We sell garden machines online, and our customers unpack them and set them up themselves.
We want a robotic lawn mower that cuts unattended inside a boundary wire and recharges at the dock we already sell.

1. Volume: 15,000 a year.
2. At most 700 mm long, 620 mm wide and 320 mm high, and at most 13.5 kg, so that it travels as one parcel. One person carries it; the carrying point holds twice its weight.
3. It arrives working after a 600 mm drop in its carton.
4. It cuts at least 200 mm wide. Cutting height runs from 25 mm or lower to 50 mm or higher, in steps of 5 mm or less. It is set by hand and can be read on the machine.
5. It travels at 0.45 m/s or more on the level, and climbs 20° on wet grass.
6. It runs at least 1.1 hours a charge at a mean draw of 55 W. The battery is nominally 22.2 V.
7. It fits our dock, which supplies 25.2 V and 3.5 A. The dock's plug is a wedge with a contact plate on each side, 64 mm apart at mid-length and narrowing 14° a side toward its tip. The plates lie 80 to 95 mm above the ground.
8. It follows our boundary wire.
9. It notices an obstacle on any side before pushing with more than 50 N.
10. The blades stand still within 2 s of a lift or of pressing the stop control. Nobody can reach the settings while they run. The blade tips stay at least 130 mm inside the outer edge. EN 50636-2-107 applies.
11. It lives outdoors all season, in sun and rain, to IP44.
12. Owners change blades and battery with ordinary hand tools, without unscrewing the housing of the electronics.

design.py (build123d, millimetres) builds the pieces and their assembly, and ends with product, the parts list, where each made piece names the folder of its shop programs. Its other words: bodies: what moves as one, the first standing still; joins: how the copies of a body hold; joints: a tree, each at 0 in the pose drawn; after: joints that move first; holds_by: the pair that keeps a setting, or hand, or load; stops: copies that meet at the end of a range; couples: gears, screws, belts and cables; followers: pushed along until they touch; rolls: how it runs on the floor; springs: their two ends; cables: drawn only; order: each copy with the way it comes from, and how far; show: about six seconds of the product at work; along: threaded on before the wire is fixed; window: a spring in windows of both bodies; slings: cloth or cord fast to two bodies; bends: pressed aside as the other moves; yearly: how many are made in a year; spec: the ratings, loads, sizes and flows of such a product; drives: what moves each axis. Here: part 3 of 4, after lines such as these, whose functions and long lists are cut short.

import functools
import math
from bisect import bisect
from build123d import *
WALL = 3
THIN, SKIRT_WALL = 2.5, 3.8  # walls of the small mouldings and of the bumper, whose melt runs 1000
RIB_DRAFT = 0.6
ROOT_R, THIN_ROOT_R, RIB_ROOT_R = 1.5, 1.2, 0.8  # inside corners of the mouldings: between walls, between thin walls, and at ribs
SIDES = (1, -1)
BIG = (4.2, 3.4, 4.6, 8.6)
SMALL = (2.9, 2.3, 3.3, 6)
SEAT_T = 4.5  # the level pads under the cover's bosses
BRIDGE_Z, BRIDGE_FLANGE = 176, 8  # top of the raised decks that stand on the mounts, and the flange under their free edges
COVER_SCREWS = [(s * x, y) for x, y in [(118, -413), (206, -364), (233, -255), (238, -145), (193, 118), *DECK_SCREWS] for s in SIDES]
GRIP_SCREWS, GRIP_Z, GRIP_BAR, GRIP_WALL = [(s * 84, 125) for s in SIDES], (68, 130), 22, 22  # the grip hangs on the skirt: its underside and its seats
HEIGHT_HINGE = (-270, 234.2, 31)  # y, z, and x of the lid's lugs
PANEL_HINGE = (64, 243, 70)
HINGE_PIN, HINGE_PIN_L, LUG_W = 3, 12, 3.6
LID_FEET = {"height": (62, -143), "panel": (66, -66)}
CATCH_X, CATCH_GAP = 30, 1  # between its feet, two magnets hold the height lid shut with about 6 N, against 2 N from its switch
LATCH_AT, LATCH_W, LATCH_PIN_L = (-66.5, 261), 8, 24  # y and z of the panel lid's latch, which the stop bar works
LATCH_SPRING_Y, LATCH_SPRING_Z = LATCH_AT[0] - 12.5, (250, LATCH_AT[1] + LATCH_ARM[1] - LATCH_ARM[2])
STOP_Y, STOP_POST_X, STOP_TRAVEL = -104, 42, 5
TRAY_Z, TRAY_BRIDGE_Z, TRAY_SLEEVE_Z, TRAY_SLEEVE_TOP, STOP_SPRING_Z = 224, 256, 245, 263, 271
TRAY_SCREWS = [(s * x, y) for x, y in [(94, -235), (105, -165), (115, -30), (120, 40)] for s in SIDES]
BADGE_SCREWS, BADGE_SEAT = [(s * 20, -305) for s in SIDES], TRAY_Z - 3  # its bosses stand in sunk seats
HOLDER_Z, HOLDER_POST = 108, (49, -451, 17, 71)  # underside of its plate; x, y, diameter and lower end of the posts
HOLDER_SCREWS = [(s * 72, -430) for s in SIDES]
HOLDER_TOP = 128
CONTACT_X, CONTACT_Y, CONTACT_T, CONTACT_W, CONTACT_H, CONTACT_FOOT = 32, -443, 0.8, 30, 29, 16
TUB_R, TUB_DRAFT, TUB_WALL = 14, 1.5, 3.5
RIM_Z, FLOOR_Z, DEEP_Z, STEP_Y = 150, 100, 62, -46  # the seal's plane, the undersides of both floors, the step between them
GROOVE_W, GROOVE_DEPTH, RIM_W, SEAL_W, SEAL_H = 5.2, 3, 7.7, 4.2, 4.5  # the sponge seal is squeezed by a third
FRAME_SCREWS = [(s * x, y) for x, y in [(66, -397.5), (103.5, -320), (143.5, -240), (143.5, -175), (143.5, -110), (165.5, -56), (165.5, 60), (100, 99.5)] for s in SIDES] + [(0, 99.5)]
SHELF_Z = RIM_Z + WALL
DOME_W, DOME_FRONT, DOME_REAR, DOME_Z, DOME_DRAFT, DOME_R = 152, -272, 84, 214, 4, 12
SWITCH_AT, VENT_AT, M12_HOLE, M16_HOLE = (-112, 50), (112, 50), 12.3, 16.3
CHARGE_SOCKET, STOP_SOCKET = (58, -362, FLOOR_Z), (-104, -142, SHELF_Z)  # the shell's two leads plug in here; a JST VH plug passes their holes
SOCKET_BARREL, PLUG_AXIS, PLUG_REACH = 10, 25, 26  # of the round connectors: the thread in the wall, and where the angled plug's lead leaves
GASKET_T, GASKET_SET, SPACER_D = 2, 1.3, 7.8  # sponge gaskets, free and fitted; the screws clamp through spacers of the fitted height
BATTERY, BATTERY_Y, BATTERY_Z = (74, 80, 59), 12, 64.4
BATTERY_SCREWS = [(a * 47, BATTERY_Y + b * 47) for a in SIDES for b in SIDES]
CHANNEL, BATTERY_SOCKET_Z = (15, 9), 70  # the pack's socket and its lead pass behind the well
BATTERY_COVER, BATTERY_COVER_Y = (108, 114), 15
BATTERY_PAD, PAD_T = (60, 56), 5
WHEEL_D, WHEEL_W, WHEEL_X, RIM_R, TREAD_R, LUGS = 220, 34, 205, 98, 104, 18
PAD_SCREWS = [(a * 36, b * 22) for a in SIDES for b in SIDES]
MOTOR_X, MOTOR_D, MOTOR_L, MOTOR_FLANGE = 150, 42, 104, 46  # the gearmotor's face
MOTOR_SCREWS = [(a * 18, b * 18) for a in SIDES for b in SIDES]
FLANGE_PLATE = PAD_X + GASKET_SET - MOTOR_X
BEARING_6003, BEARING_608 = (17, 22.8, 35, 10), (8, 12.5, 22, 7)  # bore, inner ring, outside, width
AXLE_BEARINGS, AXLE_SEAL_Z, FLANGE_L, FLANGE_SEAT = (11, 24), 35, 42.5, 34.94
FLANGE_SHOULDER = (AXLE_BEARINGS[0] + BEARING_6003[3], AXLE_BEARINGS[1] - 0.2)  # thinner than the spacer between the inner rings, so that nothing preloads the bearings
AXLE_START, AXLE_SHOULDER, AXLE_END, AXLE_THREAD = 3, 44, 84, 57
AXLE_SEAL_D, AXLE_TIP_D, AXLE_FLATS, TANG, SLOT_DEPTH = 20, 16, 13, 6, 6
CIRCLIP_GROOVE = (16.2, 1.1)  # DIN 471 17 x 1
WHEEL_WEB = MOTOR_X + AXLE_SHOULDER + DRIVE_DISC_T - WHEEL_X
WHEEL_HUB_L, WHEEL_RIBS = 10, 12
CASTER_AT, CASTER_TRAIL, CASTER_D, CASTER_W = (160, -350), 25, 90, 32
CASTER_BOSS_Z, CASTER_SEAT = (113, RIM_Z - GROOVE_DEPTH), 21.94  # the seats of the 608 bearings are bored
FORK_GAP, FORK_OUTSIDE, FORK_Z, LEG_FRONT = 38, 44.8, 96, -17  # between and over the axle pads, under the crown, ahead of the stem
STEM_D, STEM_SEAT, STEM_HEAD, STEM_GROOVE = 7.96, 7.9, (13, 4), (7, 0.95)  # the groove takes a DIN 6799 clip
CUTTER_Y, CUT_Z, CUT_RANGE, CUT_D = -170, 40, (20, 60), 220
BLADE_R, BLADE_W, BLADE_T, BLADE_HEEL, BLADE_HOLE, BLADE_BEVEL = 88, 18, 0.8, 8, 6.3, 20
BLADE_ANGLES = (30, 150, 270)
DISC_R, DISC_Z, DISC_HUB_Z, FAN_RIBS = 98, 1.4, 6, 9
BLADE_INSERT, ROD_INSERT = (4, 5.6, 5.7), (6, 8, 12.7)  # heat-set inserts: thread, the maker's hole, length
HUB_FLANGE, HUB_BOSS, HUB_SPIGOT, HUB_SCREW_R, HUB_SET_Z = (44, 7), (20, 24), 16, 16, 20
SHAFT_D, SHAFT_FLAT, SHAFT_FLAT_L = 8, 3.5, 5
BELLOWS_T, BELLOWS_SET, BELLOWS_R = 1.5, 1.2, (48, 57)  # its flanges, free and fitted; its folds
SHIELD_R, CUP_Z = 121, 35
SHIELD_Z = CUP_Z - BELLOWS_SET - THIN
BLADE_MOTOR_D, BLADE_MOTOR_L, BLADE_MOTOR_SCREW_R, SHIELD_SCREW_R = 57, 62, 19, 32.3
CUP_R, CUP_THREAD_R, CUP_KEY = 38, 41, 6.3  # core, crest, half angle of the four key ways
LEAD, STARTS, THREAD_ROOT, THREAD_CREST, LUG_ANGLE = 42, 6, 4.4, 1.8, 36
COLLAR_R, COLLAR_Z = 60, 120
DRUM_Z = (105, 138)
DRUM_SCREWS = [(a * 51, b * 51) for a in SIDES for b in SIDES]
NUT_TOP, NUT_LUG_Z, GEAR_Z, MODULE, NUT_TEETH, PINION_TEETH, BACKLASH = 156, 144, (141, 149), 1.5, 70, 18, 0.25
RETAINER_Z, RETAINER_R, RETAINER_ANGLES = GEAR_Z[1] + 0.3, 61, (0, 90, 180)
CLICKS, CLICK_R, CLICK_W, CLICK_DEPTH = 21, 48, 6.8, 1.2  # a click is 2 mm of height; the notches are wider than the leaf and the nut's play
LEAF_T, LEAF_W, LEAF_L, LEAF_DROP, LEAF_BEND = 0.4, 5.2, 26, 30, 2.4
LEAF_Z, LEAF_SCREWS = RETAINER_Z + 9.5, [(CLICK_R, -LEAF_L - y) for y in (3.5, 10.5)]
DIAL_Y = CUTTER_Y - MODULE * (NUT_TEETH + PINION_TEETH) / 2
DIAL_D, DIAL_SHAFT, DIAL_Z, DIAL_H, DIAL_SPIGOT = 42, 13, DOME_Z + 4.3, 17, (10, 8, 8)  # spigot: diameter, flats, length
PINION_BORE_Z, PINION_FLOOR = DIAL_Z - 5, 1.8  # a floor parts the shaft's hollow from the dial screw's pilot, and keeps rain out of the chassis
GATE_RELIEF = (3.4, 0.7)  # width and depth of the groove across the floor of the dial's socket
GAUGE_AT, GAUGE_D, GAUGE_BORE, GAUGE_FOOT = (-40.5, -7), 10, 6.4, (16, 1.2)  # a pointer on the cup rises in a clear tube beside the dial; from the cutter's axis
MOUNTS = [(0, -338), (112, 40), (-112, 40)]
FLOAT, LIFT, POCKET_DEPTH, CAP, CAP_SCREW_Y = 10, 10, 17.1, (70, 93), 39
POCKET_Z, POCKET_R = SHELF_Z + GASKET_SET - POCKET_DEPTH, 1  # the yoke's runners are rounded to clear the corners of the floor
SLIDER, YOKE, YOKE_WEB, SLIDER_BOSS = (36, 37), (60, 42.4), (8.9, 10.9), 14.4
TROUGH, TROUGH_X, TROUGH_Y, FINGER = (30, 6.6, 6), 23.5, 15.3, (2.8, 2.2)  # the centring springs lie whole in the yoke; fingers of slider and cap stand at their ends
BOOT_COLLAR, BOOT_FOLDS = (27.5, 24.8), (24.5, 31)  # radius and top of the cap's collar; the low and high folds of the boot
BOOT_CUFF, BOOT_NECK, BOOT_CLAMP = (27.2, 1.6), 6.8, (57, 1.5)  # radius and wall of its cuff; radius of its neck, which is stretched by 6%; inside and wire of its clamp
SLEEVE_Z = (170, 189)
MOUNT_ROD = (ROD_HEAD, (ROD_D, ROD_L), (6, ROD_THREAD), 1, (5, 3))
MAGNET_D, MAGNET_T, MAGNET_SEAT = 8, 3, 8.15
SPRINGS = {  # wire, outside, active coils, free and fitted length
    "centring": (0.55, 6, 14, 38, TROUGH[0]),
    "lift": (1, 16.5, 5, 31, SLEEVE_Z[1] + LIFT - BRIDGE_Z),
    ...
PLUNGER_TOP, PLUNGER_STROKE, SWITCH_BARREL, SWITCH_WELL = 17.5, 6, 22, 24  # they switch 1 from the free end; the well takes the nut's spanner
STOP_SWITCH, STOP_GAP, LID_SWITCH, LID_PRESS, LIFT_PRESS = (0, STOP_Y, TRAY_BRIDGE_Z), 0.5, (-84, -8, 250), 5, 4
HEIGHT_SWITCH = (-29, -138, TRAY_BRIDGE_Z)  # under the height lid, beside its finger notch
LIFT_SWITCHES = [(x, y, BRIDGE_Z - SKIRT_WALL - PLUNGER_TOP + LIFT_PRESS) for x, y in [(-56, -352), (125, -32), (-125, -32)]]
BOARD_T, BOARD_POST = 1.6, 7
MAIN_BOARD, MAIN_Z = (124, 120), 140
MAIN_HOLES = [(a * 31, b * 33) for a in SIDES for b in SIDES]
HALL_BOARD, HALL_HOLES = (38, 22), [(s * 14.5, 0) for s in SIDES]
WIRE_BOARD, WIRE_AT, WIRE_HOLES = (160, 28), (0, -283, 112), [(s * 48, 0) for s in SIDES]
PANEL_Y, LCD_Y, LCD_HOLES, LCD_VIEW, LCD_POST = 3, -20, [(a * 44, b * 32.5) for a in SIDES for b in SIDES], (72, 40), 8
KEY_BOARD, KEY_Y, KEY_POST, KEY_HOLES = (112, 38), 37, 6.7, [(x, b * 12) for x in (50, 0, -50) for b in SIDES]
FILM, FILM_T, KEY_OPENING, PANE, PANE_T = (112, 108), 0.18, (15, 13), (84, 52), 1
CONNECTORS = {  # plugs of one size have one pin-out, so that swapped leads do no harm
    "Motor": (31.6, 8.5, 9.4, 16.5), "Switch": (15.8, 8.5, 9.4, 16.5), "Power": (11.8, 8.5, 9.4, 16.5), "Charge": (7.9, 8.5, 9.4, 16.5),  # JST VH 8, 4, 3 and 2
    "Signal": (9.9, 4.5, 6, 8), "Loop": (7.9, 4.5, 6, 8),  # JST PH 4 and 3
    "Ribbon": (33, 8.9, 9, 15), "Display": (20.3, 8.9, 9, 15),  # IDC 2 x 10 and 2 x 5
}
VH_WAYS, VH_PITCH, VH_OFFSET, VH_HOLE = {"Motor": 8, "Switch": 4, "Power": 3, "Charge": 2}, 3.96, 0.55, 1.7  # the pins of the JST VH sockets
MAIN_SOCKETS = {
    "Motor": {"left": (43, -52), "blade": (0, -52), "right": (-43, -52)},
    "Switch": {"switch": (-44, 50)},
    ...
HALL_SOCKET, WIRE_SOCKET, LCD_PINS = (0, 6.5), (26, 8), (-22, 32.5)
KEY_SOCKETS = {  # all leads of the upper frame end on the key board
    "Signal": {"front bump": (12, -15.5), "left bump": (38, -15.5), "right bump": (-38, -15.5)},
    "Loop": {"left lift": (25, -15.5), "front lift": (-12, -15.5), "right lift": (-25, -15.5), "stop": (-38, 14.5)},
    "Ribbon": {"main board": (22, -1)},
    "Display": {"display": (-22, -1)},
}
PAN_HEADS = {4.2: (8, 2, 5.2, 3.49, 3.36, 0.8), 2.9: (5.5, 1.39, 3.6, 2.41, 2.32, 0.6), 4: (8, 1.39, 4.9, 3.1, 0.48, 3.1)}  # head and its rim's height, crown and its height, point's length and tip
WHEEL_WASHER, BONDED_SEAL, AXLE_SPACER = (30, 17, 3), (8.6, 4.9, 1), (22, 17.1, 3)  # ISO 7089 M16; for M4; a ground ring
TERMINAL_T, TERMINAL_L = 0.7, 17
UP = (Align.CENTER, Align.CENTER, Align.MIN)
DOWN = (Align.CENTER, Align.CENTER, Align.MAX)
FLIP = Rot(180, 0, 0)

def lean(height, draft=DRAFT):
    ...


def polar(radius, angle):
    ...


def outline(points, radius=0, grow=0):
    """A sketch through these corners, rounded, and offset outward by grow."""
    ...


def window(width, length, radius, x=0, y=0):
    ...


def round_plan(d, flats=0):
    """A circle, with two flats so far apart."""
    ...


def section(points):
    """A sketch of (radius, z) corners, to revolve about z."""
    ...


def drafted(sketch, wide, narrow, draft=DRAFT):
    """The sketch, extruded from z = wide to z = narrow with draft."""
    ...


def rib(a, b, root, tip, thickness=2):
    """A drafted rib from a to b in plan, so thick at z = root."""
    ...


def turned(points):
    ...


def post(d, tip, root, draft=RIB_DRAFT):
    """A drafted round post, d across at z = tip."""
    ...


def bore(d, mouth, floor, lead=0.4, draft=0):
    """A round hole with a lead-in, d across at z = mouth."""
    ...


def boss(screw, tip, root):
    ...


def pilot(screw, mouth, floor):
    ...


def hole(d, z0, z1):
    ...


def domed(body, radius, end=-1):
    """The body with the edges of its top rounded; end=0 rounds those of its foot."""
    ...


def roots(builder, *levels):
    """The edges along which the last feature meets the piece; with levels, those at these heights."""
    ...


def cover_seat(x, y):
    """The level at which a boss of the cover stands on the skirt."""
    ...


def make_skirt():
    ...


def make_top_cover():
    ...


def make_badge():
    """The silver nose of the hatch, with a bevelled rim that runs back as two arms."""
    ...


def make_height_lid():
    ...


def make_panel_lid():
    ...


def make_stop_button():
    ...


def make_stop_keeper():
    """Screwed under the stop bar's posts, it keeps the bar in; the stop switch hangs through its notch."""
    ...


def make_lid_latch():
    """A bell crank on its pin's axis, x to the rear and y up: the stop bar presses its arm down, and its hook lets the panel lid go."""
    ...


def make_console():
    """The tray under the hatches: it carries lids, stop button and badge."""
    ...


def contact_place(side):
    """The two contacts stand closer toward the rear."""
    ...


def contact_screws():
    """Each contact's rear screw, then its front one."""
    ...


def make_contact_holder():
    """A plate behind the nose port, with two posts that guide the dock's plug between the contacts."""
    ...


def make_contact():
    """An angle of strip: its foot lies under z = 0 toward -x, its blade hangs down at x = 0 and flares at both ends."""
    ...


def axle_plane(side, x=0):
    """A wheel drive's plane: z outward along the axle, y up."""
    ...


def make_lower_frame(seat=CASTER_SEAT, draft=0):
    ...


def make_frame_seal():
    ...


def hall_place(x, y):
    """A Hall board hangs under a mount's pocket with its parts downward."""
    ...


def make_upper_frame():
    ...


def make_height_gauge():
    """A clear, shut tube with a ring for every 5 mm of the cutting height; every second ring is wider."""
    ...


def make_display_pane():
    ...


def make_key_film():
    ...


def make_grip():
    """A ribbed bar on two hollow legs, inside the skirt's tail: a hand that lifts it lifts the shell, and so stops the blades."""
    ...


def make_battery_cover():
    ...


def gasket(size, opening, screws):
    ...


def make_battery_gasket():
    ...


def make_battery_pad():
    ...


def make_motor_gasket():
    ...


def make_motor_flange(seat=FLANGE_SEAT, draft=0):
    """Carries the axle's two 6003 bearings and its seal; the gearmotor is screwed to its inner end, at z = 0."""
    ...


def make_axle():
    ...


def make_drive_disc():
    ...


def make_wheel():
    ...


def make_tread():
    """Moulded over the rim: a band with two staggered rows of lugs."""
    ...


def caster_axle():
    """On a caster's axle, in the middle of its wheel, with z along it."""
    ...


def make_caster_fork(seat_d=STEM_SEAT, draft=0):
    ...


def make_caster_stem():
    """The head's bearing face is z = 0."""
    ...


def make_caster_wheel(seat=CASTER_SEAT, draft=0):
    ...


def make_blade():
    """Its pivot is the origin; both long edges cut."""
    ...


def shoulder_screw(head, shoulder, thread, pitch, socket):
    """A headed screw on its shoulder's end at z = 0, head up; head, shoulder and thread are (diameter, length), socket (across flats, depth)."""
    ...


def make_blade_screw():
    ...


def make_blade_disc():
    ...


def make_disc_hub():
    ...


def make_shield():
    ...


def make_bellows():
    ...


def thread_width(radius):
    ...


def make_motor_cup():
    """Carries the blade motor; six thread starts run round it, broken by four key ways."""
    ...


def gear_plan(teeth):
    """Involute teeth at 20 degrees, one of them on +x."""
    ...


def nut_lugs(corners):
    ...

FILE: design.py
def make_ring_nut():
    """A gear ring whose six lugs run in the cup's thread."""
    inner, low, high = CUP_THREAD_R + 0.4, *GEAR_Z
    lug = [(r, s * (LEAD / STARTS - thread_width(r) - 0.4) / 2) for r, s in ((CUP_R + 0.4, -1), (inner + 0.6, -1), (inner + 0.6, 1), (CUP_R + 0.4, 1))]
    with BuildPart() as nut:
        extrude(Pos(0, 0, low) * Rot(0, 0, 90 + 180 / NUT_TEETH) * gear_plan(NUT_TEETH), amount=high - low, dir=(0, 0, 1))
        add(turned([(0, low), (47.8, low), (47.6, high - THIN), (0, high - THIN)]), mode=Mode.SUBTRACT)
        add(turned([(0, DRUM_Z[1]), (inner + 2.9, DRUM_Z[1]), (inner + 3, high - 1), (inner + 2.9, NUT_TOP), (0, NUT_TOP)]))
        add(turned([(0, DRUM_Z[1]), (inner + 0.08, DRUM_Z[1]), (inner, NUT_LUG_Z), (inner + 0.14, NUT_TOP), (0, NUT_TOP)]), mode=Mode.SUBTRACT)
        add(nut_lugs(lug))
        with BuildSketch(Plane.YZ.offset(CLICK_R - CLICK_W / 2)) as click:
            half = (CLICK_DEPTH + 0.2) / math.tan(math.radians(LEAF_DROP - 1))
            Polygon((-half, high + 0.2), (0, high - CLICK_DEPTH), (half, high + 0.2), align=None)
        notch = extrude(click.sketch, amount=CLICK_W, mode=Mode.PRIVATE)
        with PolarLocations(0, CLICKS):
            add(notch, mode=Mode.SUBTRACT)
    return nut.part


def drum_hat(wall=0):
    """The raised middle of the drum, or the room so far under it."""
    foot = COLLAR_Z + BELLOWS_SET
    return turned([(0, foot), (50.6 - wall, foot), (50.3 - wall, DRUM_Z[1] - wall), (0, DRUM_Z[1] - wall)])


def make_drum():
    """Guides and keys the cup, and carries ring nut and pinion."""
    foot, (low, high), reach = COLLAR_Z + BELLOWS_SET, DRUM_Z, CUTTER_Y - DIAL_Y
    key = outline([polar(r, a) for r, a in ((CUP_R + 0.25, 0.45 - CUP_KEY), (43, 0.45 - CUP_KEY), (43, CUP_KEY - 0.45), (CUP_R + 0.25, CUP_KEY - 0.45))]) - round_plan(2 * CUP_R + 0.5)
    with BuildPart() as drum:
        with BuildSketch(Plane.XY.offset(foot)):
            Circle(COLLAR_R + 7)
            with Locations(*DRUM_SCREWS):
                Circle(8)
                Circle(BIG[2] / 2, mode=Mode.SUBTRACT)
            with Locations((0, -reach)):
                Circle(11)
        extrude(amount=WALL)
        add([drum_hat(), *[Pos(*polar(RETAINER_R, a)) * boss(BIG, RETAINER_Z, foot + 1) for a in RETAINER_ANGLES]])
        fillet(roots(drum, foot + WALL), THIN_ROOT_R)
        add(drum_hat(WALL), mode=Mode.SUBTRACT)
        add(turned([(0, low), (44.1, low), (44.5, high - 1), (47.1, high - 1), (47.1, high + 2.5), (44.7, high + 2.5), (44.6, high), (0, high)]))
        fillet(drum.edges().filter_by(GeomType.CIRCLE).filter_by_position(Axis.Z, high - WALL - 0.1, high - WALL + 0.1), THIN_ROOT_R)
        add(turned([(0, low), (CUP_THREAD_R + 0.7, low), (CUP_THREAD_R + 0.4, high), (0, high)]), mode=Mode.SUBTRACT)
        with PolarLocations(0, 4):
            add(drafted(key, high, low, 0.5))
        with Locations(*[polar(RETAINER_R, a) for a in RETAINER_ANGLES]):
            add(pilot(BIG, RETAINER_Z, foot + WALL), mode=Mode.SUBTRACT)
        with Locations((0, -reach)):  # the pinion turns on this pin
            add(turned([(0, foot + 1), (6.4, foot + 1), (6.2, GEAR_Z[0]), (4.35, GEAR_Z[0]), (4.25, GEAR_Z[1] + 2), (3.6, GEAR_Z[1] + 3), (0, GEAR_Z[1] + 3)]))
            fillet(roots(drum, foot + WALL), ROOT_R)
            add(turned([(0, foot), (3.8, foot), (3.6, GEAR_Z[0] - 3), (1.9, GEAR_Z[0] - 1), (1.7, GEAR_Z[1]), (0, GEAR_Z[1])]), mode=Mode.SUBTRACT)
    return drum.part


def make_retainer():
    """Holds the ring nut down, and carries the detent leaf."""
    with BuildPart() as retainer:
        with BuildSketch(Plane.XY.offset(RETAINER_Z)):
            Circle(57)
            with Locations(*[polar(RETAINER_R, a) for a in RETAINER_ANGLES]):
                Circle(7)
                Circle(BIG[2] / 2, mode=Mode.SUBTRACT)
            with Locations((CLICK_R - 1, -LEAF_L - 5)):
                RectangleRounded(14, 21, 4)
            Circle(CUP_THREAD_R + 3.7, mode=Mode.SUBTRACT)
            with Locations((0, DIAL_Y - CUTTER_Y)):
                Circle(10, mode=Mode.SUBTRACT)
            with Locations((CLICK_R - 2, -LEAF_L / 4)):
                Rectangle(11, LEAF_L / 2 + 12, mode=Mode.SUBTRACT)
        extrude(amount=THIN)
        with Locations(*LEAF_SCREWS):
            add(boss(SMALL, LEAF_Z, RETAINER_Z + 1))
            add(pilot(SMALL, LEAF_Z, RETAINER_Z), mode=Mode.SUBTRACT)
    return retainer.part


def leaf_path():
    """The detent leaf's underside before its bends are rounded, as (y, z): it is screwed down at z = 0, and its knee lies in a notch."""
    drop = LEAF_Z - GEAR_Z[1] + CLICK_DEPTH + 0.03
    run = drop / math.tan(math.radians(LEAF_DROP))
    return [(-LEAF_L - 15, 0), (-run, 0), (0, -drop), (4, 4 * math.tan(math.radians(LEAF_DROP)) - drop)]


def make_detent_leaf():
    under = leaf_path()
    lift = [(0, LEAF_T), (LEAF_T * math.tan(math.radians(LEAF_DROP / 2)), LEAF_T), (0, LEAF_T / math.cos(math.radians(LEAF_DROP))), polar(LEAF_T, 90 + LEAF_DROP)]
    over = [(y + a, z + b) for (y, z), (a, b) in zip(under, lift)]
    with BuildPart() as leaf:
        with BuildSketch(Plane.YZ) as side:
            Polygon(*under, *over[::-1], align=None)
            for corner, more in ((under[1], 0), (over[1], LEAF_T), (under[2], LEAF_T), (over[2], 0)):
                fillet(side.vertices().sort_by_distance(corner)[0], LEAF_BEND + more)
        extrude(amount=LEAF_W / 2, both=True)
        add([Pos(0, y) * hole(3, -1, 1) for _, y in LEAF_SCREWS], mode=Mode.SUBTRACT)
    return leaf.part


def make_pinion():
    """Pinion and dial shaft in one, hollow from below."""
    (low, high), r, (d, flats, length) = GEAR_Z, DIAL_SHAFT / 2, DIAL_SPIGOT
    with BuildPart() as pinion:
        extrude(Pos(0, 0, low) * Rot(0, 0, 90) * gear_plan(PINION_TEETH), amount=high - low, dir=(0, 0, 1))
        add(turned([(7.4, low), (9.6, low), (9.4, high - 3), (7.5, high - 3)]), mode=Mode.SUBTRACT)
        add(turned([(0, high - 1), (r + lean(DIAL_Z - high, RIB_DRAFT), high - 1), (r, DIAL_Z - 0.6), (r - 0.6, DIAL_Z), (0, DIAL_Z)]))
        add(drafted(round_plan(d, flats), DIAL_Z, DIAL_Z + length, 0.5))
        add([bore(9, low, PINION_BORE_Z, 0.5, RIB_DRAFT), pilot(BIG, DIAL_Z + length, PINION_BORE_Z + PINION_FLOOR)], mode=Mode.SUBTRACT)
    return pinion.part


def make_dial():
    r, (d, flats, length) = DIAL_D / 2, DIAL_SPIGOT
    with BuildPart() as dial:
        top = [(r, 0), (r - 0.5, DIAL_H - 2), (r - 2.4, DIAL_H), (5.4, DIAL_H), (5.2, length + THIN), (0, length + THIN)]
        revolve(section([(0, 0), (8, 0), (8.2, DIAL_H - THIN), (r - 3.6, DIAL_H - THIN), (r - 2.8, DIAL_H - 3.4), (r - THIN, 0), *top]), Axis.Z)
        with PolarLocations(r - 0.7, 16):  # finger ribs
            add(post(2.6, DIAL_H - 3, 0, 2))
        add([drafted(round_plan(d + 0.16, flats + 0.16), 0, length, 0.5), hole(BIG[2], 0, DIAL_H)], mode=Mode.SUBTRACT)
        add(drafted(round_plan(d, GATE_RELIEF[0]), length - 0.1, length + GATE_RELIEF[1], 0.5), mode=Mode.SUBTRACT)  # takes the mark of the pinion's gate, either way round
    return dial.part


# ---------------------------------------------------------------- the shell mounts


def trough_block(root, way):
    """The outside of the ribs round a centring spring."""
    length, width, depth = TROUGH
    return drafted(window(length + 4.4, width + 4, 1), root - way, root + way * depth, RIB_DRAFT)


def trough(root, way):
    """The room for that spring, with a lead-in at each end, and a slot there for a finger."""
    length, width, depth = TROUGH
    tip = root + way * depth
    mouth = [Pos(0, 0, z) * window(length + more, width + wider, 0).wire() for z, more, wider in ((root, 0, 0), (tip - way, 0.1, 0.1), (tip, 1.4, 0.2))]
    with BuildPart() as room:
        add(Solid.make_loft(mouth, ruled=True))
        fillet(room.edges().filter_by(Axis.X).filter_by_position(Axis.Z, root - 0.1, root + 0.1), THIN_ROOT_R)
        add(drafted(window(length + 8, FINGER[1] + 0.7, 0), tip, root, RIB_DRAFT))
    return room.part


def fingers(x, y, turn, root, way):
    """Two bevelled fingers, which slip in behind the ends of a centring spring without squeezing it."""
    tip = root + way * (TROUGH[2] - 0.1)
    with BuildPart() as pair:
        add([drafted(window(*FINGER, 0, s * (TROUGH[0] + FINGER[0]) / 2), root, tip, RIB_DRAFT) for s in SIDES])
        chamfer(pair.edges().filter_by(Axis.Y).filter_by_position(Axis.Z, tip - 0.1, tip + 0.1), 0.7)
    return Location((x, y), turn) * pair.part


def make_slider(drilled=True):
    """Carries rod and magnet, and slides across in the yoke."""
    top, sole, (_, insert_hole, insert_length) = SLEEVE_Z[0] - POCKET_Z, YOKE_WEB[0] - TROUGH[2] - 0.2, ROD_INSERT
    with BuildPart() as slider:
        extrude(window(*SLIDER, 1), amount=sole)
        add([fingers(0, s * TROUGH_Y, 0, sole, 1) for s in SIDES])
        add(post(SLIDER_BOSS, top, 2))
        add([bore(MAGNET_SEAT, 0, MAGNET_T + 0.3), bore(insert_hole - 0.2, top, MAGNET_T + 2, 0.1, RIB_DRAFT)], mode=Mode.SUBTRACT)
        if drilled:
            add(hole(insert_hole, top - insert_length - 1, top), mode=Mode.SUBTRACT)
    return slider.part


def runner(side):
    """One of the two ribs on which the yoke slides."""
    return domed(drafted(window(YOKE[0], THIN, 1.2, y=side * (YOKE[1] - THIN) / 2), YOKE_WEB[0], 0, RIB_DRAFT), POCKET_R, 0)


def make_yoke():
    """Slides lengthwise in the pocket, and holds the four centring springs."""
    low, high = YOKE_WEB
    slot = SLIDER_BOSS + 2 * lean(SLEEVE_Z[0] - POCKET_Z - low, RIB_DRAFT) + 0.02
    troughs = [(Pos(0, s * TROUGH_Y), low, -1) for s in SIDES] + [(Location((s * TROUGH_X, 0), 90), high, 1) for s in SIDES]
    with BuildPart() as yoke:
        with BuildSketch(Plane.XY.offset(low)):
            RectangleRounded(*YOKE, 1.2)
            RectangleRounded(slot + 2 * FLOAT, slot + 0.8, 4, mode=Mode.SUBTRACT)
        extrude(amount=high - low)
        add([runner(s) for s in SIDES])
        add([at * trough_block(root, way) for at, root, way in troughs])
        fillet(roots(yoke, low, high), RIB_ROOT_R)
        add([at * trough(root, way) for at, root, way in troughs], mode=Mode.SUBTRACT)
    return yoke.part


def cap_holes():
    return [(0, s * CAP_SCREW_Y) for s in SIDES]


def cap_opening():
    """Of the gasket, round the pocket's mouth: width, length and corner radius."""
    return YOKE[0] + 1.4, YOKE[1] + 2 * FLOAT + 0.8, 1


def make_mount_gasket():
    return gasket(CAP, cap_opening(), cap_holes())


def make_mount_cap():
    """Shuts the pocket on its gasket, holds the yoke down, and carries the boot on a collar."""
    under, top, (collar, collar_top), (w, l) = POCKET_DEPTH, POCKET_DEPTH + WALL, BOOT_COLLAR, (CAP[0] / 2, CAP[1] / 2)
    with BuildPart() as cap:
        with BuildSketch(Plane.XY.offset(under)):
            RectangleRounded(*CAP, 7)
            RectangleRounded(SLIDER_BOSS + 2 * FLOAT + 2, SLIDER_BOSS + 2 * FLOAT + 2, 7, mode=Mode.SUBTRACT)
        extrude(amount=WALL)
        revolve(section([(collar - 2.4, top), (collar, top), (collar - 0.05, collar_top - 0.6), (collar - 0.6, collar_top), (collar - 2.3, collar_top)]), Axis.Z)
        add([fingers(s * TROUGH_X, 0, 90, under, -1) for s in SIDES])
        for s in SIDES:  # the gaps between these ribs let rain run off
            add([rib(a, b, top - 1, collar_top, 2.2) for a, b in (((s * (w - 2), 7 - l), (s * (w - 2), l - 7)), ((7 - w, s * (l - 14)), (w - 7, s * (l - 14))), *[((k * 5.8, s * (l - 14)), (k * 5.8, s * (l - 2))) for k in SIDES])])
            add(drafted(window(34, 2, 0.5, y=s * (YOKE[1] / 2 + FLOAT - 1)), under, under - GASKET_SET - THIN))  # lips locate it in the pocket
        with Locations(*cap_holes()):
            add(hole(SPACER_D, under - GASKET_SET, under))
            add(hole(BIG[2], under - GASKET_SET, top), mode=Mode.SUBTRACT)
    return cap.part


def boot_line(rise=0):
    """The boot's underside from its cuff to its neck, or a line so far over it."""
    (collar, collar_top), (low, high) = BOOT_COLLAR, BOOT_FOLDS
    return [(r, z + rise) for r, z in [(BOOT_CUFF[0], collar_top + 0.4), (collar - 3, high), (collar - 7, low), (collar - 11.5, high), (collar - 16, low), (SLIDER_BOSS / 2 + 1.2, low + 3)]]


def make_mount_boot():
    """Keeps water out of the pocket: its cuff is clamped on the cap's collar, its neck is stretched over the slider, and its folds follow the float."""
    foot, top, neck = POCKET_DEPTH + WALL, SLEEVE_Z[0] - POCKET_Z - 0.3, BOOT_NECK
    under, over = boot_line(), boot_line(1.9)
    (cuff, cuff_top), (outside, neck_foot), rim = under[0], under[-1], sum(BOOT_CUFF)
    with BuildPart() as boot:
        with BuildSketch(Plane.XZ) as wall:
            add(outline([(rim, foot), (cuff, foot), *under, (neck, neck_foot), (neck, top), (outside, top), *over[:0:-1], (cuff - 2, BOOT_FOLDS[1] + 1.2), (rim, cuff_top)]))
            for fold in under[1:-1] + over[2:-1]:
                fillet(wall.vertices().sort_by_distance(fold)[0], 0.6)
        revolve(axis=Axis.Z)
    return boot.part


def make_mount_rod():
    return shoulder_screw(*MOUNT_ROD)


def sleeve(outside, inside, length):
    with BuildPart() as tube:
        with BuildSketch():
            Circle(outside / 2)
            Circle(inside / 2, mode=Mode.SUBTRACT)
        extrude(amount=length)
    return tube.part


def coil(kind):
    wire, outside, _, _, fitted = SPRINGS[kind]
    return sleeve(outside, outside - 2 * wire, fitted)


def make_centring_spring():
    return coil("centring")


def make_lift_spring():
    return coil("lift")


def make_rear_lift_spring():
    return coil("rear lift")


def make_latch_spring():
    return coil("latch")


def make_stop_spring():
    return coil("stop")


# ---------------------------------------------------------------- boards, bare


def board(size, holes, pins=()):
    with BuildPart() as bare:
        with BuildSketch():
            RectangleRounded(*size, 2)
            with Locations(*holes):
                Circle(1.6, mode=Mode.SUBTRACT)
            for pin in pins:
                with Locations(pin):
                    Circle(VH_HOLE / 2, mode=Mode.SUBTRACT)
        extrude(amount=BOARD_T)
    return bare.part


def socket_pins(kind, x, y):
    return [(x + (k - (VH_WAYS[kind] - 1) / 2) * VH_PITCH, y + VH_OFFSET) for k in range(VH_WAYS[kind])]


def make_main_board():
    return board(MAIN_BOARD, MAIN_HOLES, [pin for kind in VH_WAYS for at in MAIN_SOCKETS[kind].values() for pin in socket_pins(kind, *at)])


def make_key_board():
    return board(KEY_BOARD, KEY_HOLES)


def make_wire_board():
    return board(WIRE_BOARD, WIRE_HOLES)


def make_hall_board():
    return board(HALL_BOARD, HALL_HOLES)


# ---------------------------------------------------------------- bought parts


def make_gearmotor():
    """Brushless motor, Hall cap and planetary gearbox, with flange and tang to the maker's order; its face is z = 0."""
    r = MOTOR_D / 2
    with BuildPart() as motor:
        revolve(section([(6.2, 2), (17, 2), (17.42, 1.6), (17.42, 0), (r, 0), (r, -44), (r - 1.5, -44), (r - 1.5, -47), (r, -47), (r, -94), (r - 1, -94), (r - 1, 2 - MOTOR_L), (r - 3, -MOTOR_L), (0, -MOTOR_L), (0, -22), (6.2, -22)]), Axis.Z)
        with BuildSketch():
            RectangleRounded(MOTOR_FLANGE, MOTOR_FLANGE, 5)
            Circle(r - 1, mode=Mode.SUBTRACT)
            with Locations(*MOTOR_SCREWS):
                Circle(SMALL[2] / 2, mode=Mode.SUBTRACT)
        extrude(amount=-4)
    return motor.part


def make_gearmotor_shaft():
    with BuildPart() as shaft:
        revolve(section([(0, -21.9), (6.15, -21.9), (6.15, AXLE_START + SLOT_DEPTH - 1), (5.6, AXLE_START + SLOT_DEPTH - 0.4), (0, AXLE_START + SLOT_DEPTH - 0.4)]), Axis.Z)
        with Locations(*[(0, s * (TANG / 2 + 1.96), AXLE_START - 0.4) for s in SIDES]):
            Box(14, 4, 10, align=UP, mode=Mode.SUBTRACT)
    return shaft.part

def make_blade_motor():
    """Brushless motor with Hall sensors and two ball bearings; its face is z = 0."""
    r = BLADE_MOTOR_D / 2
    with BuildPart() as motor:
        revolve(section([(4.1, -2), (10.5, -2), (10.9, -1.6), (10.9, 0), (r, 0), (r, 9), (r - 1, 9), (r - 1, 47), (r, 47), (r, BLADE_MOTOR_L - 7), (r - 3, BLADE_MOTOR_L - 4), (11, BLADE_MOTOR_L - 4), (10, BLADE_MOTOR_L), (0, BLADE_MOTOR_L), (0, 56), (4.1, 56), (4.1, 46), (14.5, 46), (14.5, 12), (4.1, 12)]), Axis.Z)
        add([Pos(*polar(BLADE_MOTOR_SCREW_R, a)) * hole(4, 0, 9) for a in range(45, 360, 90)], mode=Mode.SUBTRACT)
    return motor.part


def make_blade_motor_rotor():
    r, end = SHAFT_D / 2 - 0.01, DISC_HUB_Z + 1 - CUP_Z - WALL
    with BuildPart() as rotor:
        revolve(section([(0, end), (r - 0.5, end), (r, end + 0.5), (r, 12.1), (14, 12.1), (14, 45.9), (r, 45.9), (r, 55.9), (0, 55.9)]), Axis.Z)
        with Locations((SHAFT_FLAT + 1, 0, HUB_SET_Z - CUP_Z - WALL)):  # the flat stops short of the end, so that the hub cannot slide off
            Box(2, SHAFT_D, SHAFT_FLAT_L, mode=Mode.SUBTRACT)
    return rotor.part


def make_battery():
    with BuildPart() as battery:
        extrude(window(*BATTERY[:2], 5), amount=BATTERY[2])
        chamfer(battery.edges().filter_by(Plane.XY), 1.5)
    return battery.part


def make_display():
    """Graphic module 12864, on its board's front face."""
    with BuildPart() as display:
        with BuildSketch():
            Rectangle(93, 70)
            with Locations(*LCD_HOLES):
                Circle(1.5, mode=Mode.SUBTRACT)
        extrude(amount=-BOARD_T)
        Box(83, 50, 7.6, align=UP)
        extrude(Pos(0, 0, 7.6) * window(*LCD_VIEW, 0), amount=-0.5, mode=Mode.SUBTRACT)
    return display.part


def make_switch_body():
    """Snaps into a round hole of 20; the panel's front is z = 0."""
    with BuildPart() as body:
        revolve(section([(0, -14), (9.85, -14), (9.85, 0), (11.5, 0), (11.5, 1.2), (10.7, 2), (0, 2)]), Axis.Z)
        for s in SIDES:  # sprung wings
            extrude(Plane.XZ * outline([(s * 9, -THIN), (s * 10.6, -THIN), (s * 9.6, -13), (s * 9, -13)]), amount=2.5, both=True)
        Sphere(8.5, mode=Mode.SUBTRACT)
        with Locations(*[(0, s * 3.5, -13.5) for s in SIDES]):
            Box(4.8, 0.8, 8.5, align=DOWN)
    return body.part


def make_switch_rocker():
    with BuildPart() as rocker:
        Sphere(8.3)
        extrude(Plane.YZ * outline([(-9, 3.4), (0, 1.8), (9, 3.4), (9, 9), (-9, 9)]), amount=9, both=True, mode=Mode.SUBTRACT)
    return rocker.part


def make_plunger_switch():
    """Its sealing flange lies on z = 0."""
    with BuildPart() as body:
        add([hole(12, -SWITCH_BARREL, 1), hexagon(17, 0, 3), rod(10, 2, 8, 1)])
        add([hole(6.1, -2, 8), hole(8.1, -4 - PLUNGER_STROKE, -2)], mode=Mode.SUBTRACT)
    return body.part


def make_plunger():
    """In its free position."""
    return turned([(0, -4), (4, -4), (4, -2), (3, -2), (3, PLUNGER_TOP - 1.5), (1.5, PLUNGER_TOP), (0, PLUNGER_TOP)])


def pan_screw(d, length):
    head, rim, crown, height, point, tip = PAN_HEADS[d]
    with BuildPart() as screw:
        revolve(section([(0, -length), (tip / 2, -length), (d / 2, point - length), (d / 2, 0), (head / 2, 0), (head / 2, rim), (crown / 2, height), (0, height)]), Axis.Z)
        with BuildSketch(Plane.XY.offset(height)):
            Rectangle(d, d / 5)
            Rectangle(d / 5, d)
        extrude(amount=-d / 3, mode=Mode.SUBTRACT)
    return screw.part


def hexagon(flats, z0, z1):
    with BuildPart() as body:
        with BuildSketch(Plane.XY.offset(z0)):
            RegularPolygon(flats / 2, 6, major_radius=False)
        extrude(amount=z1 - z0)
        add(turned([(0, z0), (flats / 2, z0), (0.6 * flats, z0 + 0.08 * flats), (0.6 * flats, z1 - 0.08 * flats), (flats / 2, z1), (0, z1)]), mode=Mode.INTERSECT)
    return body.part


def hex_nut(d, flats, height, collar=0):
    with BuildPart() as nut:
        add(hexagon(flats, 0, height))
        if collar:
            add(turned([(0, height), (0.47 * flats, height), (0.4 * flats, height + collar), (0, height + collar)]))
        add(hole(d, 0, height + collar), mode=Mode.SUBTRACT)
    return nut.part


def make_caster_bolt():
    with BuildPart() as bolt:
        add([hexagon(13, 0, 5.3), turned([(0, -55), (3.4, -55), (4, -54.4), (4, 0), (0, 0)])])
    return bolt.part


def rod(d, z0, z1, bevel):
    return turned([(0, z0), (d / 2 - bevel, z0), (d / 2, z0 + bevel), (d / 2, z1 - bevel), (d / 2 - bevel, z1), (0, z1)])


def insert(d, hole_d, length):
    """As melted into its hole; the knurl, 0.7 over the hole, is not drawn."""
    return turned([(d / 2, 0), (hole_d / 2 + 0.03, 0), (hole_d / 2 + 0.03, -length), (d / 2, -length)])


def bearing_rings(bearing):
    """The inner and the outer ring."""
    d, inner, outside, width = bearing
    return sleeve(inner, d, width), sleeve(outside, inner + 0.2, width)


def make_long_inner_ring():
    """Of a caster bearing: it reaches out to the fork's leg."""
    d, inner, _, width = BEARING_608
    length = width + (FORK_GAP - CASTER_W) / 2
    return turned([(d / 2, 0), (inner / 2, 0), (inner / 2, length - 0.5), (inner / 2 - 0.5, length), (d / 2, length)])


def shaft_seal(d, outside, width=7):
    """Its air side is z = 0."""
    r, h = d / 2, (outside - d) / 2
    ring = [(0.93, 0), (1, 0.1), (1, 0.9), (0.93, 1), (0.76, 1), (0.72, 0.95), (0.72, 0.28)]
    lip = [(0.3, 0.28), (0.25, 0.42), (0.3, 0.56), (0.36, 0.88), (0.3, 0.95), (0.23, 0.95), (0, 0.72), (0.2, 0.28), (0.22, 0)]
    return turned([(r + a * h, b * width) for a, b in ring] + [(r + a * width, b * width) for a, b in lip])


def make_circlip():
    """DIN 471, 17 x 1."""
    inner = CIRCLIP_GROOVE[0] / 2
    with BuildPart() as clip:
        with BuildSketch():
            with Locations((0, 0.46)):
                Circle(inner + 1.84)
            with Locations(*[(s * 3.35, -9.4) for s in SIDES]):
                RectangleRounded(3.4, 4, 1)
                Circle(0.85, mode=Mode.SUBTRACT)
            Circle(inner, mode=Mode.SUBTRACT)
            Rectangle(3.3, 20, align=(Align.CENTER, Align.MAX), mode=Mode.SUBTRACT)
        extrude(amount=1)
    return clip.part


def make_e_clip():
    """DIN 6799, 7."""
    with BuildPart() as clip:
        with BuildSketch():
            Circle(7)
            Circle(STEM_GROOVE[0] / 2, mode=Mode.SUBTRACT)
            Rectangle(8, 5.8, align=(Align.MIN, Align.CENTER), mode=Mode.SUBTRACT)
        extrude(amount=0.9)
    return clip.part


def make_boot_clamp():
    """A ring of spring wire, drawn closed."""
    inside, wire = BOOT_CLAMP
    with BuildPart() as clamp:
        Torus((inside + wire) / 2, wire / 2)
    return clamp.part


def make_o_ring():
    return Solid.make_torus(DIAL_SHAFT / 2 + 1, 1)


def make_panel_socket():
    """Round connector M12, IEC 61076-2-101; its sealing flange lies on z = 0."""
    with BuildPart() as body:
        add([hole(16, -SOCKET_BARREL, 1), hexagon(19, 0, 4), hole(15, 3, 10)])
        add(hole(12, 2, 10), mode=Mode.SUBTRACT)
    return body.part


def make_angled_plug():
    """As screwed into its socket; the lead leaves toward -y."""
    with BuildPart() as body:
        add([hole(12, 3, 11), rod(14.5, 10, 19, 0.6), rod(13, 18, PLUG_AXIS + 6.5, 1.5)])
        add(Location((0, 0, PLUG_AXIS), (90, 0, 0)) * turned([(0, 0), (5.5, 0), (5.5, 14), (3.8, PLUG_REACH), (0, PLUG_REACH)]))
    return body.part


def make_vent():
    with BuildPart() as vent:
        add([hole(12, -10, 1), hexagon(17, 0, 3), rod(15.5, 2, 7, 1)])
        add(hole(7, -10, 3), mode=Mode.SUBTRACT)
    return vent.part


def make_terminal():
    """A crimped ring terminal; its barrel points along y and hangs under the ring."""
    with BuildPart() as terminal:
        with BuildSketch():
            Circle(2.9)
            Rectangle(3, 9, align=(Align.CENTER, Align.MIN))
            Circle(1.6, mode=Mode.SUBTRACT)
        extrude(amount=-TERMINAL_T)
        add(Location((0, 0, -2), (-90, 0, 0)) * hole(3.8, 8, TERMINAL_L))
    return terminal.part


def socket(kind):
    length, width, height, _ = CONNECTORS[kind]
    with BuildPart() as body:
        Box(length, width, height, align=UP)
        with Locations((0, 0, 2)):
            Box(length - 1.2, width - 1.2, height, align=UP, mode=Mode.SUBTRACT)
            Box(2.2, width, height, align=(Align.CENTER, Align.MIN, Align.MIN), mode=Mode.SUBTRACT)  # key way
    return body.part


def plug(kind):
    length, width, _, height = CONNECTORS[kind]
    with BuildPart() as body:
        with Locations((0, 0, 2)):
            Box(length - 1.3, width - 1.3, height - 2, align=UP)
            Box(2.1, width / 2, height - 2, align=(Align.CENTER, Align.MIN, Align.MIN))  # key
    return body.part


# ---------------------------------------------------------------- places

DRIVES = [axle_plane(s, MOTOR_X).location for s in SIDES]
WHEELS = [axle_plane(s, WHEEL_X).location for s in SIDES]
CASTERS = [Pos(s * CASTER_AT[0], CASTER_AT[1]) for s in SIDES]
STEM_BEARINGS = [at * Pos(0, 0, z) for at in CASTERS for z in (CASTER_BOSS_Z[0], CASTER_BOSS_Z[1] - BEARING_608[3])]
ROLL_BEARINGS = [at * caster_axle() * Pos(0, 0, z) for at in CASTERS for z in (-CASTER_W / 2, CASTER_W / 2 - BEARING_608[3])]
DRUM, CUTTER = Pos(0, CUTTER_Y), Pos(0, CUTTER_Y, CUT_Z)
BLADES = [CUTTER * Rot(0, 0, a) * Pos(BLADE_R, 0) for a in BLADE_ANGLES]
POCKETS = [Pos(x, y, POCKET_Z) for x, y in MOUNTS]
CENTRING = [Location((-TROUGH[0] / 2, s * TROUGH_Y, YOKE_WEB[0] - 3.1), (0, 90, 0)) for s in SIDES] + [Location((s * TROUGH_X, -TROUGH[0] / 2, YOKE_WEB[1] + 3.1), (-90, 0, 0)) for s in SIDES]
STOP_POSTS = [Pos(s * STOP_POST_X, STOP_Y) for s in SIDES]
TERMINALS = [Pos(p.X, p.Y, HOLDER_Z - CONTACT_T) for p in contact_screws()[::2]]
MAIN, WIRE = Pos(0, BATTERY_Y, MAIN_Z), Pos(*WIRE_AT)
PANEL, LCD = Pos(0, KEY_Y, DOME_Z - WALL - KEY_POST - BOARD_T), Pos(0, LCD_Y, DOME_Z - WALL - LCD_POST)
HALLS = [hall_place(*mount) for mount in MOUNTS]
CATCH, GAUGE = Pos(CATCH_X, LID_FEET["height"][1], TRAY_BRIDGE_Z), Pos(GAUGE_AT[0], CUTTER_Y + GAUGE_AT[1])
LATCH = Plane((0, *LATCH_AT), x_dir=(0, 1, 0), z_dir=(1, 0, 0)).location
SHELL_SOCKETS = [Pos(*CHARGE_SOCKET) * Rot(0, 0, 90) * FLIP, Pos(*STOP_SOCKET)]
PACK_SOCKET = Pos(0, BATTERY_Y + (BATTERY[1] + CONNECTORS["Power"][1]) / 2, BATTERY_SOCKET_Z)
SOCKETS = {kind: [MAIN * Pos(*at, BOARD_T) for at in MAIN_SOCKETS.get(kind, {}).values()] for kind in CONNECTORS}
SOCKETS["Signal"] += [at * Pos(*HALL_SOCKET, BOARD_T) for at in HALLS] + [WIRE * Pos(*WIRE_SOCKET, BOARD_T)]
SOCKETS |= {kind: SOCKETS[kind] + [PANEL * Pos(*at) * FLIP for at in places.values()] for kind, places in KEY_SOCKETS.items()}
BOARD_SCREWS = [board_at * Pos(*at, BOARD_T) for board_at, holes in [(MAIN, MAIN_HOLES), (WIRE, WIRE_HOLES), *[(at, HALL_HOLES) for at in HALLS]] for at in holes]
PANEL_SCREWS = [PANEL * Pos(*at) * FLIP for at in KEY_HOLES] + [LCD * Pos(*at, -BOARD_T) * FLIP for at in LCD_HOLES]

if __name__ == "__main__":
    screw, small_screw, long_small_screw, m4_screw = pan_screw(4.2, 13), pan_screw(2.9, 9.5), pan_screw(2.9, 13), pan_screw(4, 10)
    (inner_6003, outer_6003), (inner_608, outer_608) = bearing_rings(BEARING_6003), bearing_rings(BEARING_608)
    magnet, lock_nut = rod(MAGNET_D, 0, MAGNET_T, 0.2), hex_nut(12, 15, 2.8)
    plunger_switch, plunger = make_plunger_switch(), make_plunger()
    motor_gasket, motor_flange, axle, drive_disc, wheel, tread = make_motor_gasket(), make_motor_flange(), make_axle(), make_drive_disc(), make_wheel(), make_tread()
    caster_fork, caster_stem, caster_wheel = make_caster_fork(), make_caster_stem(), make_caster_wheel()
    slider, yoke, mount_cap, mount_rod, centring_spring = make_slider(), make_yoke(), make_mount_cap(), make_mount_rod(), make_centring_spring()
    mount_gasket, mount_boot = make_mount_gasket(), make_mount_boot()
    blade, blade_screw, contact, hall_board, battery_pad = make_blade(), make_blade_screw(), make_contact(), make_hall_board(), make_battery_pad()
    assembly = Compound(children=[
        Location() * make_lower_frame(),  # Lower frame-1
        Pos(0, 0, RIM_Z - (GROOVE_DEPTH + SEAL_H) / 2) * make_frame_seal(),  # Frame seal-1
        Location() * make_upper_frame(),  # Upper frame-1
        *[Pos(x, y, SHELF_Z) * screw for x, y in FRAME_SCREWS],  # Frame screw
        Location() * make_grip(),  # Grip-1
        *[Pos(x, y, GRIP_Z[1] - WALL) * FLIP * screw for x, y in GRIP_SCREWS],  # Grip screw
        Pos(*SWITCH_AT, DEEP_Z) * FLIP * make_switch_body(),  # Main switch-1
        Pos(*SWITCH_AT, DEEP_Z) * FLIP * Rot(-10, 0, 0) * make_switch_rocker(),  # Main switch rocker-1
        Pos(*VENT_AT, DEEP_Z) * FLIP * make_vent(),  # Vent-1
        Pos(*VENT_AT, DEEP_Z + TUB_WALL) * lock_nut,  # Lock nut-1
        *[at * make_panel_socket() for at in SHELL_SOCKETS],  # Shell socket
        *[at * Pos(0, 0, -wall) * FLIP * hex_nut(16, 19, 4) for at, wall in zip(SHELL_SOCKETS, (TUB_WALL, WALL))],  # Socket nut
        *[at * make_angled_plug() for at in SHELL_SOCKETS],  # Shell plug
        Pos(*STOP_SWITCH) * plunger_switch,  # Stop switch-1
        Pos(*STOP_SWITCH) * plunger,  # Stop plunger-1
        *[Pos(*at) * plunger_switch for at in (LID_SWITCH, HEIGHT_SWITCH)],  # Lid switch
        *[Pos(x, y, z - LID_PRESS) * plunger for x, y, z in (LID_SWITCH, HEIGHT_SWITCH)],  # Lid plunger
        *[Pos(*at) * plunger_switch for at in LIFT_SWITCHES],  # Lift switch
        *[Pos(x, y, z - LIFT_PRESS) * plunger for x, y, z in LIFT_SWITCHES],  # Lift plunger
        *[Pos(x, y, z - THIN) * FLIP * lock_nut for x, y, z in (*LIFT_SWITCHES, STOP_SWITCH, LID_SWITCH, HEIGHT_SWITCH)],  # Switch nut
        Pos(0, BATTERY_Y, BATTERY_Z) * make_battery(),  # Battery-1
        PACK_SOCKET * socket("Power"),  # Battery socket-1
        PACK_SOCKET * plug("Power"),  # Battery plug-1
        *[Pos(0, BATTERY_Y, z) * battery_pad for z in (BATTERY_Z - PAD_T, BATTERY_Z + BATTERY[2])],  # Battery pad
        Pos(0, BATTERY_COVER_Y, DEEP_Z - GASKET_SET) * make_battery_gasket(),  # Battery gasket-1
        Pos(0, BATTERY_COVER_Y, DEEP_Z - GASKET_SET) * make_battery_cover(),  # Battery cover-1
        *[Pos(x, y, DEEP_Z - GASKET_SET - WALL) * FLIP * screw for x, y in BATTERY_SCREWS],  # Battery screw
        *[at * motor_flange for at in DRIVES],  # Motor flange
        *[at * Pos(0, 0, FLANGE_PLATE - GASKET_T) * motor_gasket for at in DRIVES],  # Motor gasket
        *[at * Pos(x, y, FLANGE_PLATE + WALL) * screw for at in DRIVES for x, y in PAD_SCREWS],  # Flange screw
        *[at * make_gearmotor() for at in DRIVES],  # Gearmotor
        *[at * make_gearmotor_shaft() for at in DRIVES],  # Gearmotor shaft
        *[at * Pos(x, y, -4) * FLIP * long_small_screw for at in DRIVES for x, y in MOTOR_SCREWS],  # Gearmotor screw
        *[at * Pos(0, 0, z) * outer_6003 for at in DRIVES for z in AXLE_BEARINGS],  # Axle bearing outer
        *[at * Pos(0, 0, z) * inner_6003 for at in DRIVES for z in AXLE_BEARINGS],  # Axle bearing inner
        *[at * Pos(0, 0, FLANGE_SHOULDER[0]) * sleeve(*AXLE_SPACER) for at in DRIVES],  # Axle spacer
        *[at * Pos(0, 0, AXLE_SEAL_Z + 7) * FLIP * shaft_seal(AXLE_SEAL_D, BEARING_6003[2]) for at in DRIVES],  # Axle seal
        *[at * axle for at in DRIVES],  # Axle
        *[at * Pos(0, 0, AXLE_BEARINGS[0] - 1) * make_circlip() for at in DRIVES],  # Circlip
        *[at * Pos(0, 0, AXLE_SHOULDER) * drive_disc for at in DRIVES],  # Drive disc
        *[at * wheel for at in WHEELS],  # Wheel
        *[at * tread for at in WHEELS],  # Tread
        *[at * Pos(0, 0, WHEEL_WEB + WHEEL_HUB_L) * sleeve(*WHEEL_WASHER) for at in WHEELS],  # Wheel washer
        *[at * Pos(0, 0, WHEEL_WEB + WHEEL_HUB_L + WHEEL_WASHER[2]) * hex_nut(16, 24, 14.8, 4.8) for at in WHEELS],  # Wheel nut
        *[at * outer_608 for at in STEM_BEARINGS],  # Stem bearing outer
        *[at * inner_608 for at in STEM_BEARINGS],  # Stem bearing inner
        *[at * Pos(0, 0, BEARING_608[3]) * sleeve(12, 8.2, 20) for at in STEM_BEARINGS[::2]],  # Stem spacer
        *[at * caster_fork for at in CASTERS],  # Caster fork
        *[at * Pos(0, 0, FORK_Z) * caster_stem for at in CASTERS],  # Caster stem
        *[at * Pos(0, 0, CASTER_BOSS_Z[1] + 0.12) * make_e_clip() for at in CASTERS],  # E-clip
        *[at * caster_axle() * caster_wheel for at in CASTERS],  # Caster wheel
        *[at * outer_608 for at in ROLL_BEARINGS],  # Caster bearing outer
        *[at * caster_axle() * turn * Pos(0, 0, CASTER_W / 2 - BEARING_608[3]) * make_long_inner_ring() for at in CASTERS for turn in (FLIP, Location())],  # Caster bearing inner
        *[at * caster_axle() * Pos(0, 0, BEARING_608[3] - CASTER_W / 2) * sleeve(12, 8.2, CASTER_W - 2 * BEARING_608[3]) for at in CASTERS],  # Long spacer
        *[at * caster_axle() * Pos(0, 0, FORK_OUTSIDE / 2) * make_caster_bolt() for at in CASTERS],  # Caster bolt
        *[at * caster_axle() * Pos(0, 0, -FORK_OUTSIDE / 2) * FLIP * hex_nut(8, 13, 6.8, 2.4) for at in CASTERS],  # Caster nut
        CUTTER * make_bellows(),  # Bellows-1
        DRUM * make_drum(),  # Drum-1
        *[DRUM * Pos(x, y, COLLAR_Z + BELLOWS_SET + WALL) * screw for x, y in DRUM_SCREWS],  # Drum screw
        DRUM * make_ring_nut(),  # Ring nut-1
        DRUM * make_retainer(),  # Retainer-1
        *[DRUM * Pos(*polar(RETAINER_R, a), RETAINER_Z + THIN) * screw for a in RETAINER_ANGLES],  # Retainer screw
        DRUM * Pos(CLICK_R, 0, LEAF_Z) * make_detent_leaf(),  # Detent leaf-1
        *[DRUM * Pos(x, y, LEAF_Z + LEAF_T) * small_screw for x, y in LEAF_SCREWS],  # Leaf screw
        Pos(0, DIAL_Y) * make_pinion(),  # Pinion-1
        Pos(0, DIAL_Y, DIAL_Z - 1.7) * make_o_ring(),  # Dial O-ring-1
        Pos(0, DIAL_Y, DIAL_Z) * make_dial(),  # Dial-1
        Pos(0, DIAL_Y, DIAL_Z + DIAL_SPIGOT[2] + THIN) * screw,  # Dial screw-1
        CUTTER * make_motor_cup(),  # Motor cup-1
        CUTTER * Pos(0, 0, CUP_Z - 7) * shaft_seal(SHAFT_D, 22),  # Spindle seal-1
        CUTTER * Pos(0, 0, CUP_Z + WALL) * make_blade_motor(),  # Blade motor-1
        CUTTER * Pos(0, 0, CUP_Z + WALL) * make_blade_motor_rotor(),  # Blade motor rotor-1
        *[CUTTER * Pos(*polar(BLADE_MOTOR_SCREW_R, a), CUP_Z) * FLIP * sleeve(*BONDED_SEAL) for a in range(45, 360, 90)],  # Screw seal
        *[CUTTER * Pos(*polar(BLADE_MOTOR_SCREW_R, a), CUP_Z - BONDED_SEAL[2]) * FLIP * m4_screw for a in range(45, 360, 90)],  # Blade motor screw
        CUTTER * make_shield(),  # Shield-1
        *[CUTTER * Pos(*polar(SHIELD_SCREW_R, a), SHIELD_Z) * FLIP * long_small_screw for a in range(0, 360, 90)],  # Shield screw
        CUTTER * make_disc_hub(),  # Disc hub-1
        CUTTER * Location((SHAFT_FLAT + 6, 0, HUB_SET_Z), (0, 90, 0)) * rod(4, -6, 0, 0.45),  # Set screw-1
        CUTTER * make_blade_disc(),  # Blade disc-1
        *[CUTTER * Pos(*polar(HUB_SCREW_R, a + 60), DISC_HUB_Z) * FLIP * m4_screw for a in BLADE_ANGLES],  # Disc screw
        *[at * Pos(0, 0, DISC_Z) * FLIP * insert(*BLADE_INSERT) for at in BLADES],  # Blade insert
        *[at * blade for at in BLADES],  # Blade
        *[at * Pos(0, 0, DISC_Z) * FLIP * blade_screw for at in BLADES],  # Blade screw
        MAIN * make_main_board(),  # Main board-1
        WIRE * make_wire_board(),  # Wire board-1
        *[at * hall_board for at in HALLS],  # Hall board
        PANEL * make_key_board(),  # Key board-1
        LCD * make_display(),  # Display-1
        *[at * small_screw for at in BOARD_SCREWS],  # Board screw
        *[at * small_screw for at in PANEL_SCREWS],  # Panel screw
        *[at * socket("Motor") for at in SOCKETS["Motor"]],  # Motor socket
        *[at * plug("Motor") for at in SOCKETS["Motor"]],  # Motor plug
        *[at * socket("Power") for at in SOCKETS["Power"]],  # Power socket
        *[at * plug("Power") for at in SOCKETS["Power"]],  # Power plug
        *[at * socket("Switch") for at in SOCKETS["Switch"]],  # Switch socket
        *[at * plug("Switch") for at in SOCKETS["Switch"]],  # Switch plug
        *[at * socket("Charge") for at in SOCKETS["Charge"]],  # Charge socket
        *[at * plug("Charge") for at in SOCKETS["Charge"]],  # Charge plug
        *[at * socket("Signal") for at in SOCKETS["Signal"]],  # Signal socket
        *[at * plug("Signal") for at in SOCKETS["Signal"]],  # Signal plug
        *[at * socket("Loop") for at in SOCKETS["Loop"]],  # Loop socket
        *[at * plug("Loop") for at in SOCKETS["Loop"]],  # Loop plug
        *[at * socket("Ribbon") for at in SOCKETS["Ribbon"]],  # Ribbon socket
        *[at * plug("Ribbon") for at in SOCKETS["Ribbon"]],  # Ribbon plug
        *[at * socket("Display") for at in SOCKETS["Display"]],  # Display socket
        *[at * plug("Display") for at in SOCKETS["Display"]],  # Display plug
        Pos(0, LCD_Y, DOME_Z - PANE_T) * make_display_pane(),  # Display pane-1
        Pos(0, PANEL_Y, DOME_Z) * make_key_film(),  # Key film-1
        GAUGE * make_height_gauge(),  # Height gauge-1
        *[at * slider for at in POCKETS],  # Slider
        *[at * Pos(0, 0, 0.3) * magnet for at in POCKETS],  # Bump magnet
        *[Pos(x, y, SLEEVE_Z[0]) * insert(*ROD_INSERT) for x, y in MOUNTS],  # Rod insert
        *[at * yoke for at in POCKETS],  # Yoke
        *[at * place * centring_spring for at in POCKETS for place in CENTRING],  # Centring spring
        *[Pos(x, y, SHELF_Z + (GASKET_SET - GASKET_T) / 2) * mount_gasket for x, y in MOUNTS],  # Mount gasket
        *[at * mount_cap for at in POCKETS],  # Mount cap
        *[at * mount_boot for at in POCKETS],  # Mount boot
        *[at * Pos(0, 0, POCKET_DEPTH + WALL + 2) * make_boot_clamp() for at in POCKETS],  # Boot clamp
        *[at * Pos(x, y, POCKET_DEPTH + WALL) * screw for at in POCKETS for x, y in cap_holes()],  # Cap screw
        *[Pos(x, y, SLEEVE_Z[0]) * mount_rod for x, y in MOUNTS],  # Mount rod
        Pos(*MOUNTS[0], BRIDGE_Z) * make_lift_spring(),  # Lift spring-1
        *[Pos(x, y, BRIDGE_Z) * make_rear_lift_spring() for x, y in MOUNTS[1:]],  # Rear lift spring
        Location() * make_skirt(),  # Skirt-1
        Location() * make_contact_holder(),  # Contact holder-1
        *[Pos(x, y, HOLDER_TOP - WALL) * FLIP * screw for x, y in HOLDER_SCREWS],  # Holder screw
        *[contact_place(s) * contact for s in SIDES],  # Contact
        *[at * make_terminal() for at in TERMINALS],  # Ring terminal
        *[Pos(p.X, p.Y, HOLDER_Z - CONTACT_T - TERMINAL_T * (k % 2 == 0)) * FLIP * small_screw for k, p in enumerate(contact_screws())],  # Contact screw
        Location() * make_top_cover(),  # Top cover-1
        *[Pos(x, y, cover_seat(x, y) - SEAT_T) * FLIP * screw for x, y in COVER_SCREWS],  # Cover screw
        Location() * make_console(),  # Console-1
        *[Pos(x, y, TRAY_Z - THIN) * FLIP * screw for x, y in TRAY_SCREWS],  # Console screw
        Location() * make_badge(),  # Badge-1
        *[Pos(x, y, BADGE_SEAT - THIN) * FLIP * small_screw for x, y in BADGE_SCREWS],  # Badge screw
        Location() * make_height_lid(),  # Height lid-1
        Location() * make_panel_lid(),  # Panel lid-1
        *[Location((s * (x + LUG_W), y, z), (0, -90 * s, 0)) * rod(HINGE_PIN, 0, HINGE_PIN_L, 0.3) for y, z, x in (HEIGHT_HINGE, PANEL_HINGE) for s in SIDES],  # Hinge pin
        CATCH * Pos(0, 0, CATCH_GAP) * magnet,  # Lid magnet-1
        CATCH * Pos(0, 0, -MAGNET_T) * magnet,  # Catch magnet-1
        LATCH * make_lid_latch(),  # Lid latch-1
        LATCH * rod(HINGE_PIN, -LATCH_PIN_L / 2, LATCH_PIN_L / 2, 0.3),  # Latch pin-1
        Pos(0, LATCH_SPRING_Y, LATCH_SPRING_Z[0]) * make_latch_spring(),  # Latch spring-1
        Location() * make_stop_button(),  # Stop button-1
        *[at * Pos(0, 0, TRAY_BRIDGE_Z) * make_stop_spring() for at in STOP_POSTS],  # Stop spring
        Pos(0, STOP_Y, TRAY_SLEEVE_Z - THIN) * make_stop_keeper(),  # Stop keeper-1
        *[at * Pos(0, 0, TRAY_SLEEVE_Z - THIN) * FLIP * screw for at in STOP_POSTS],  # Stop screw
    ])
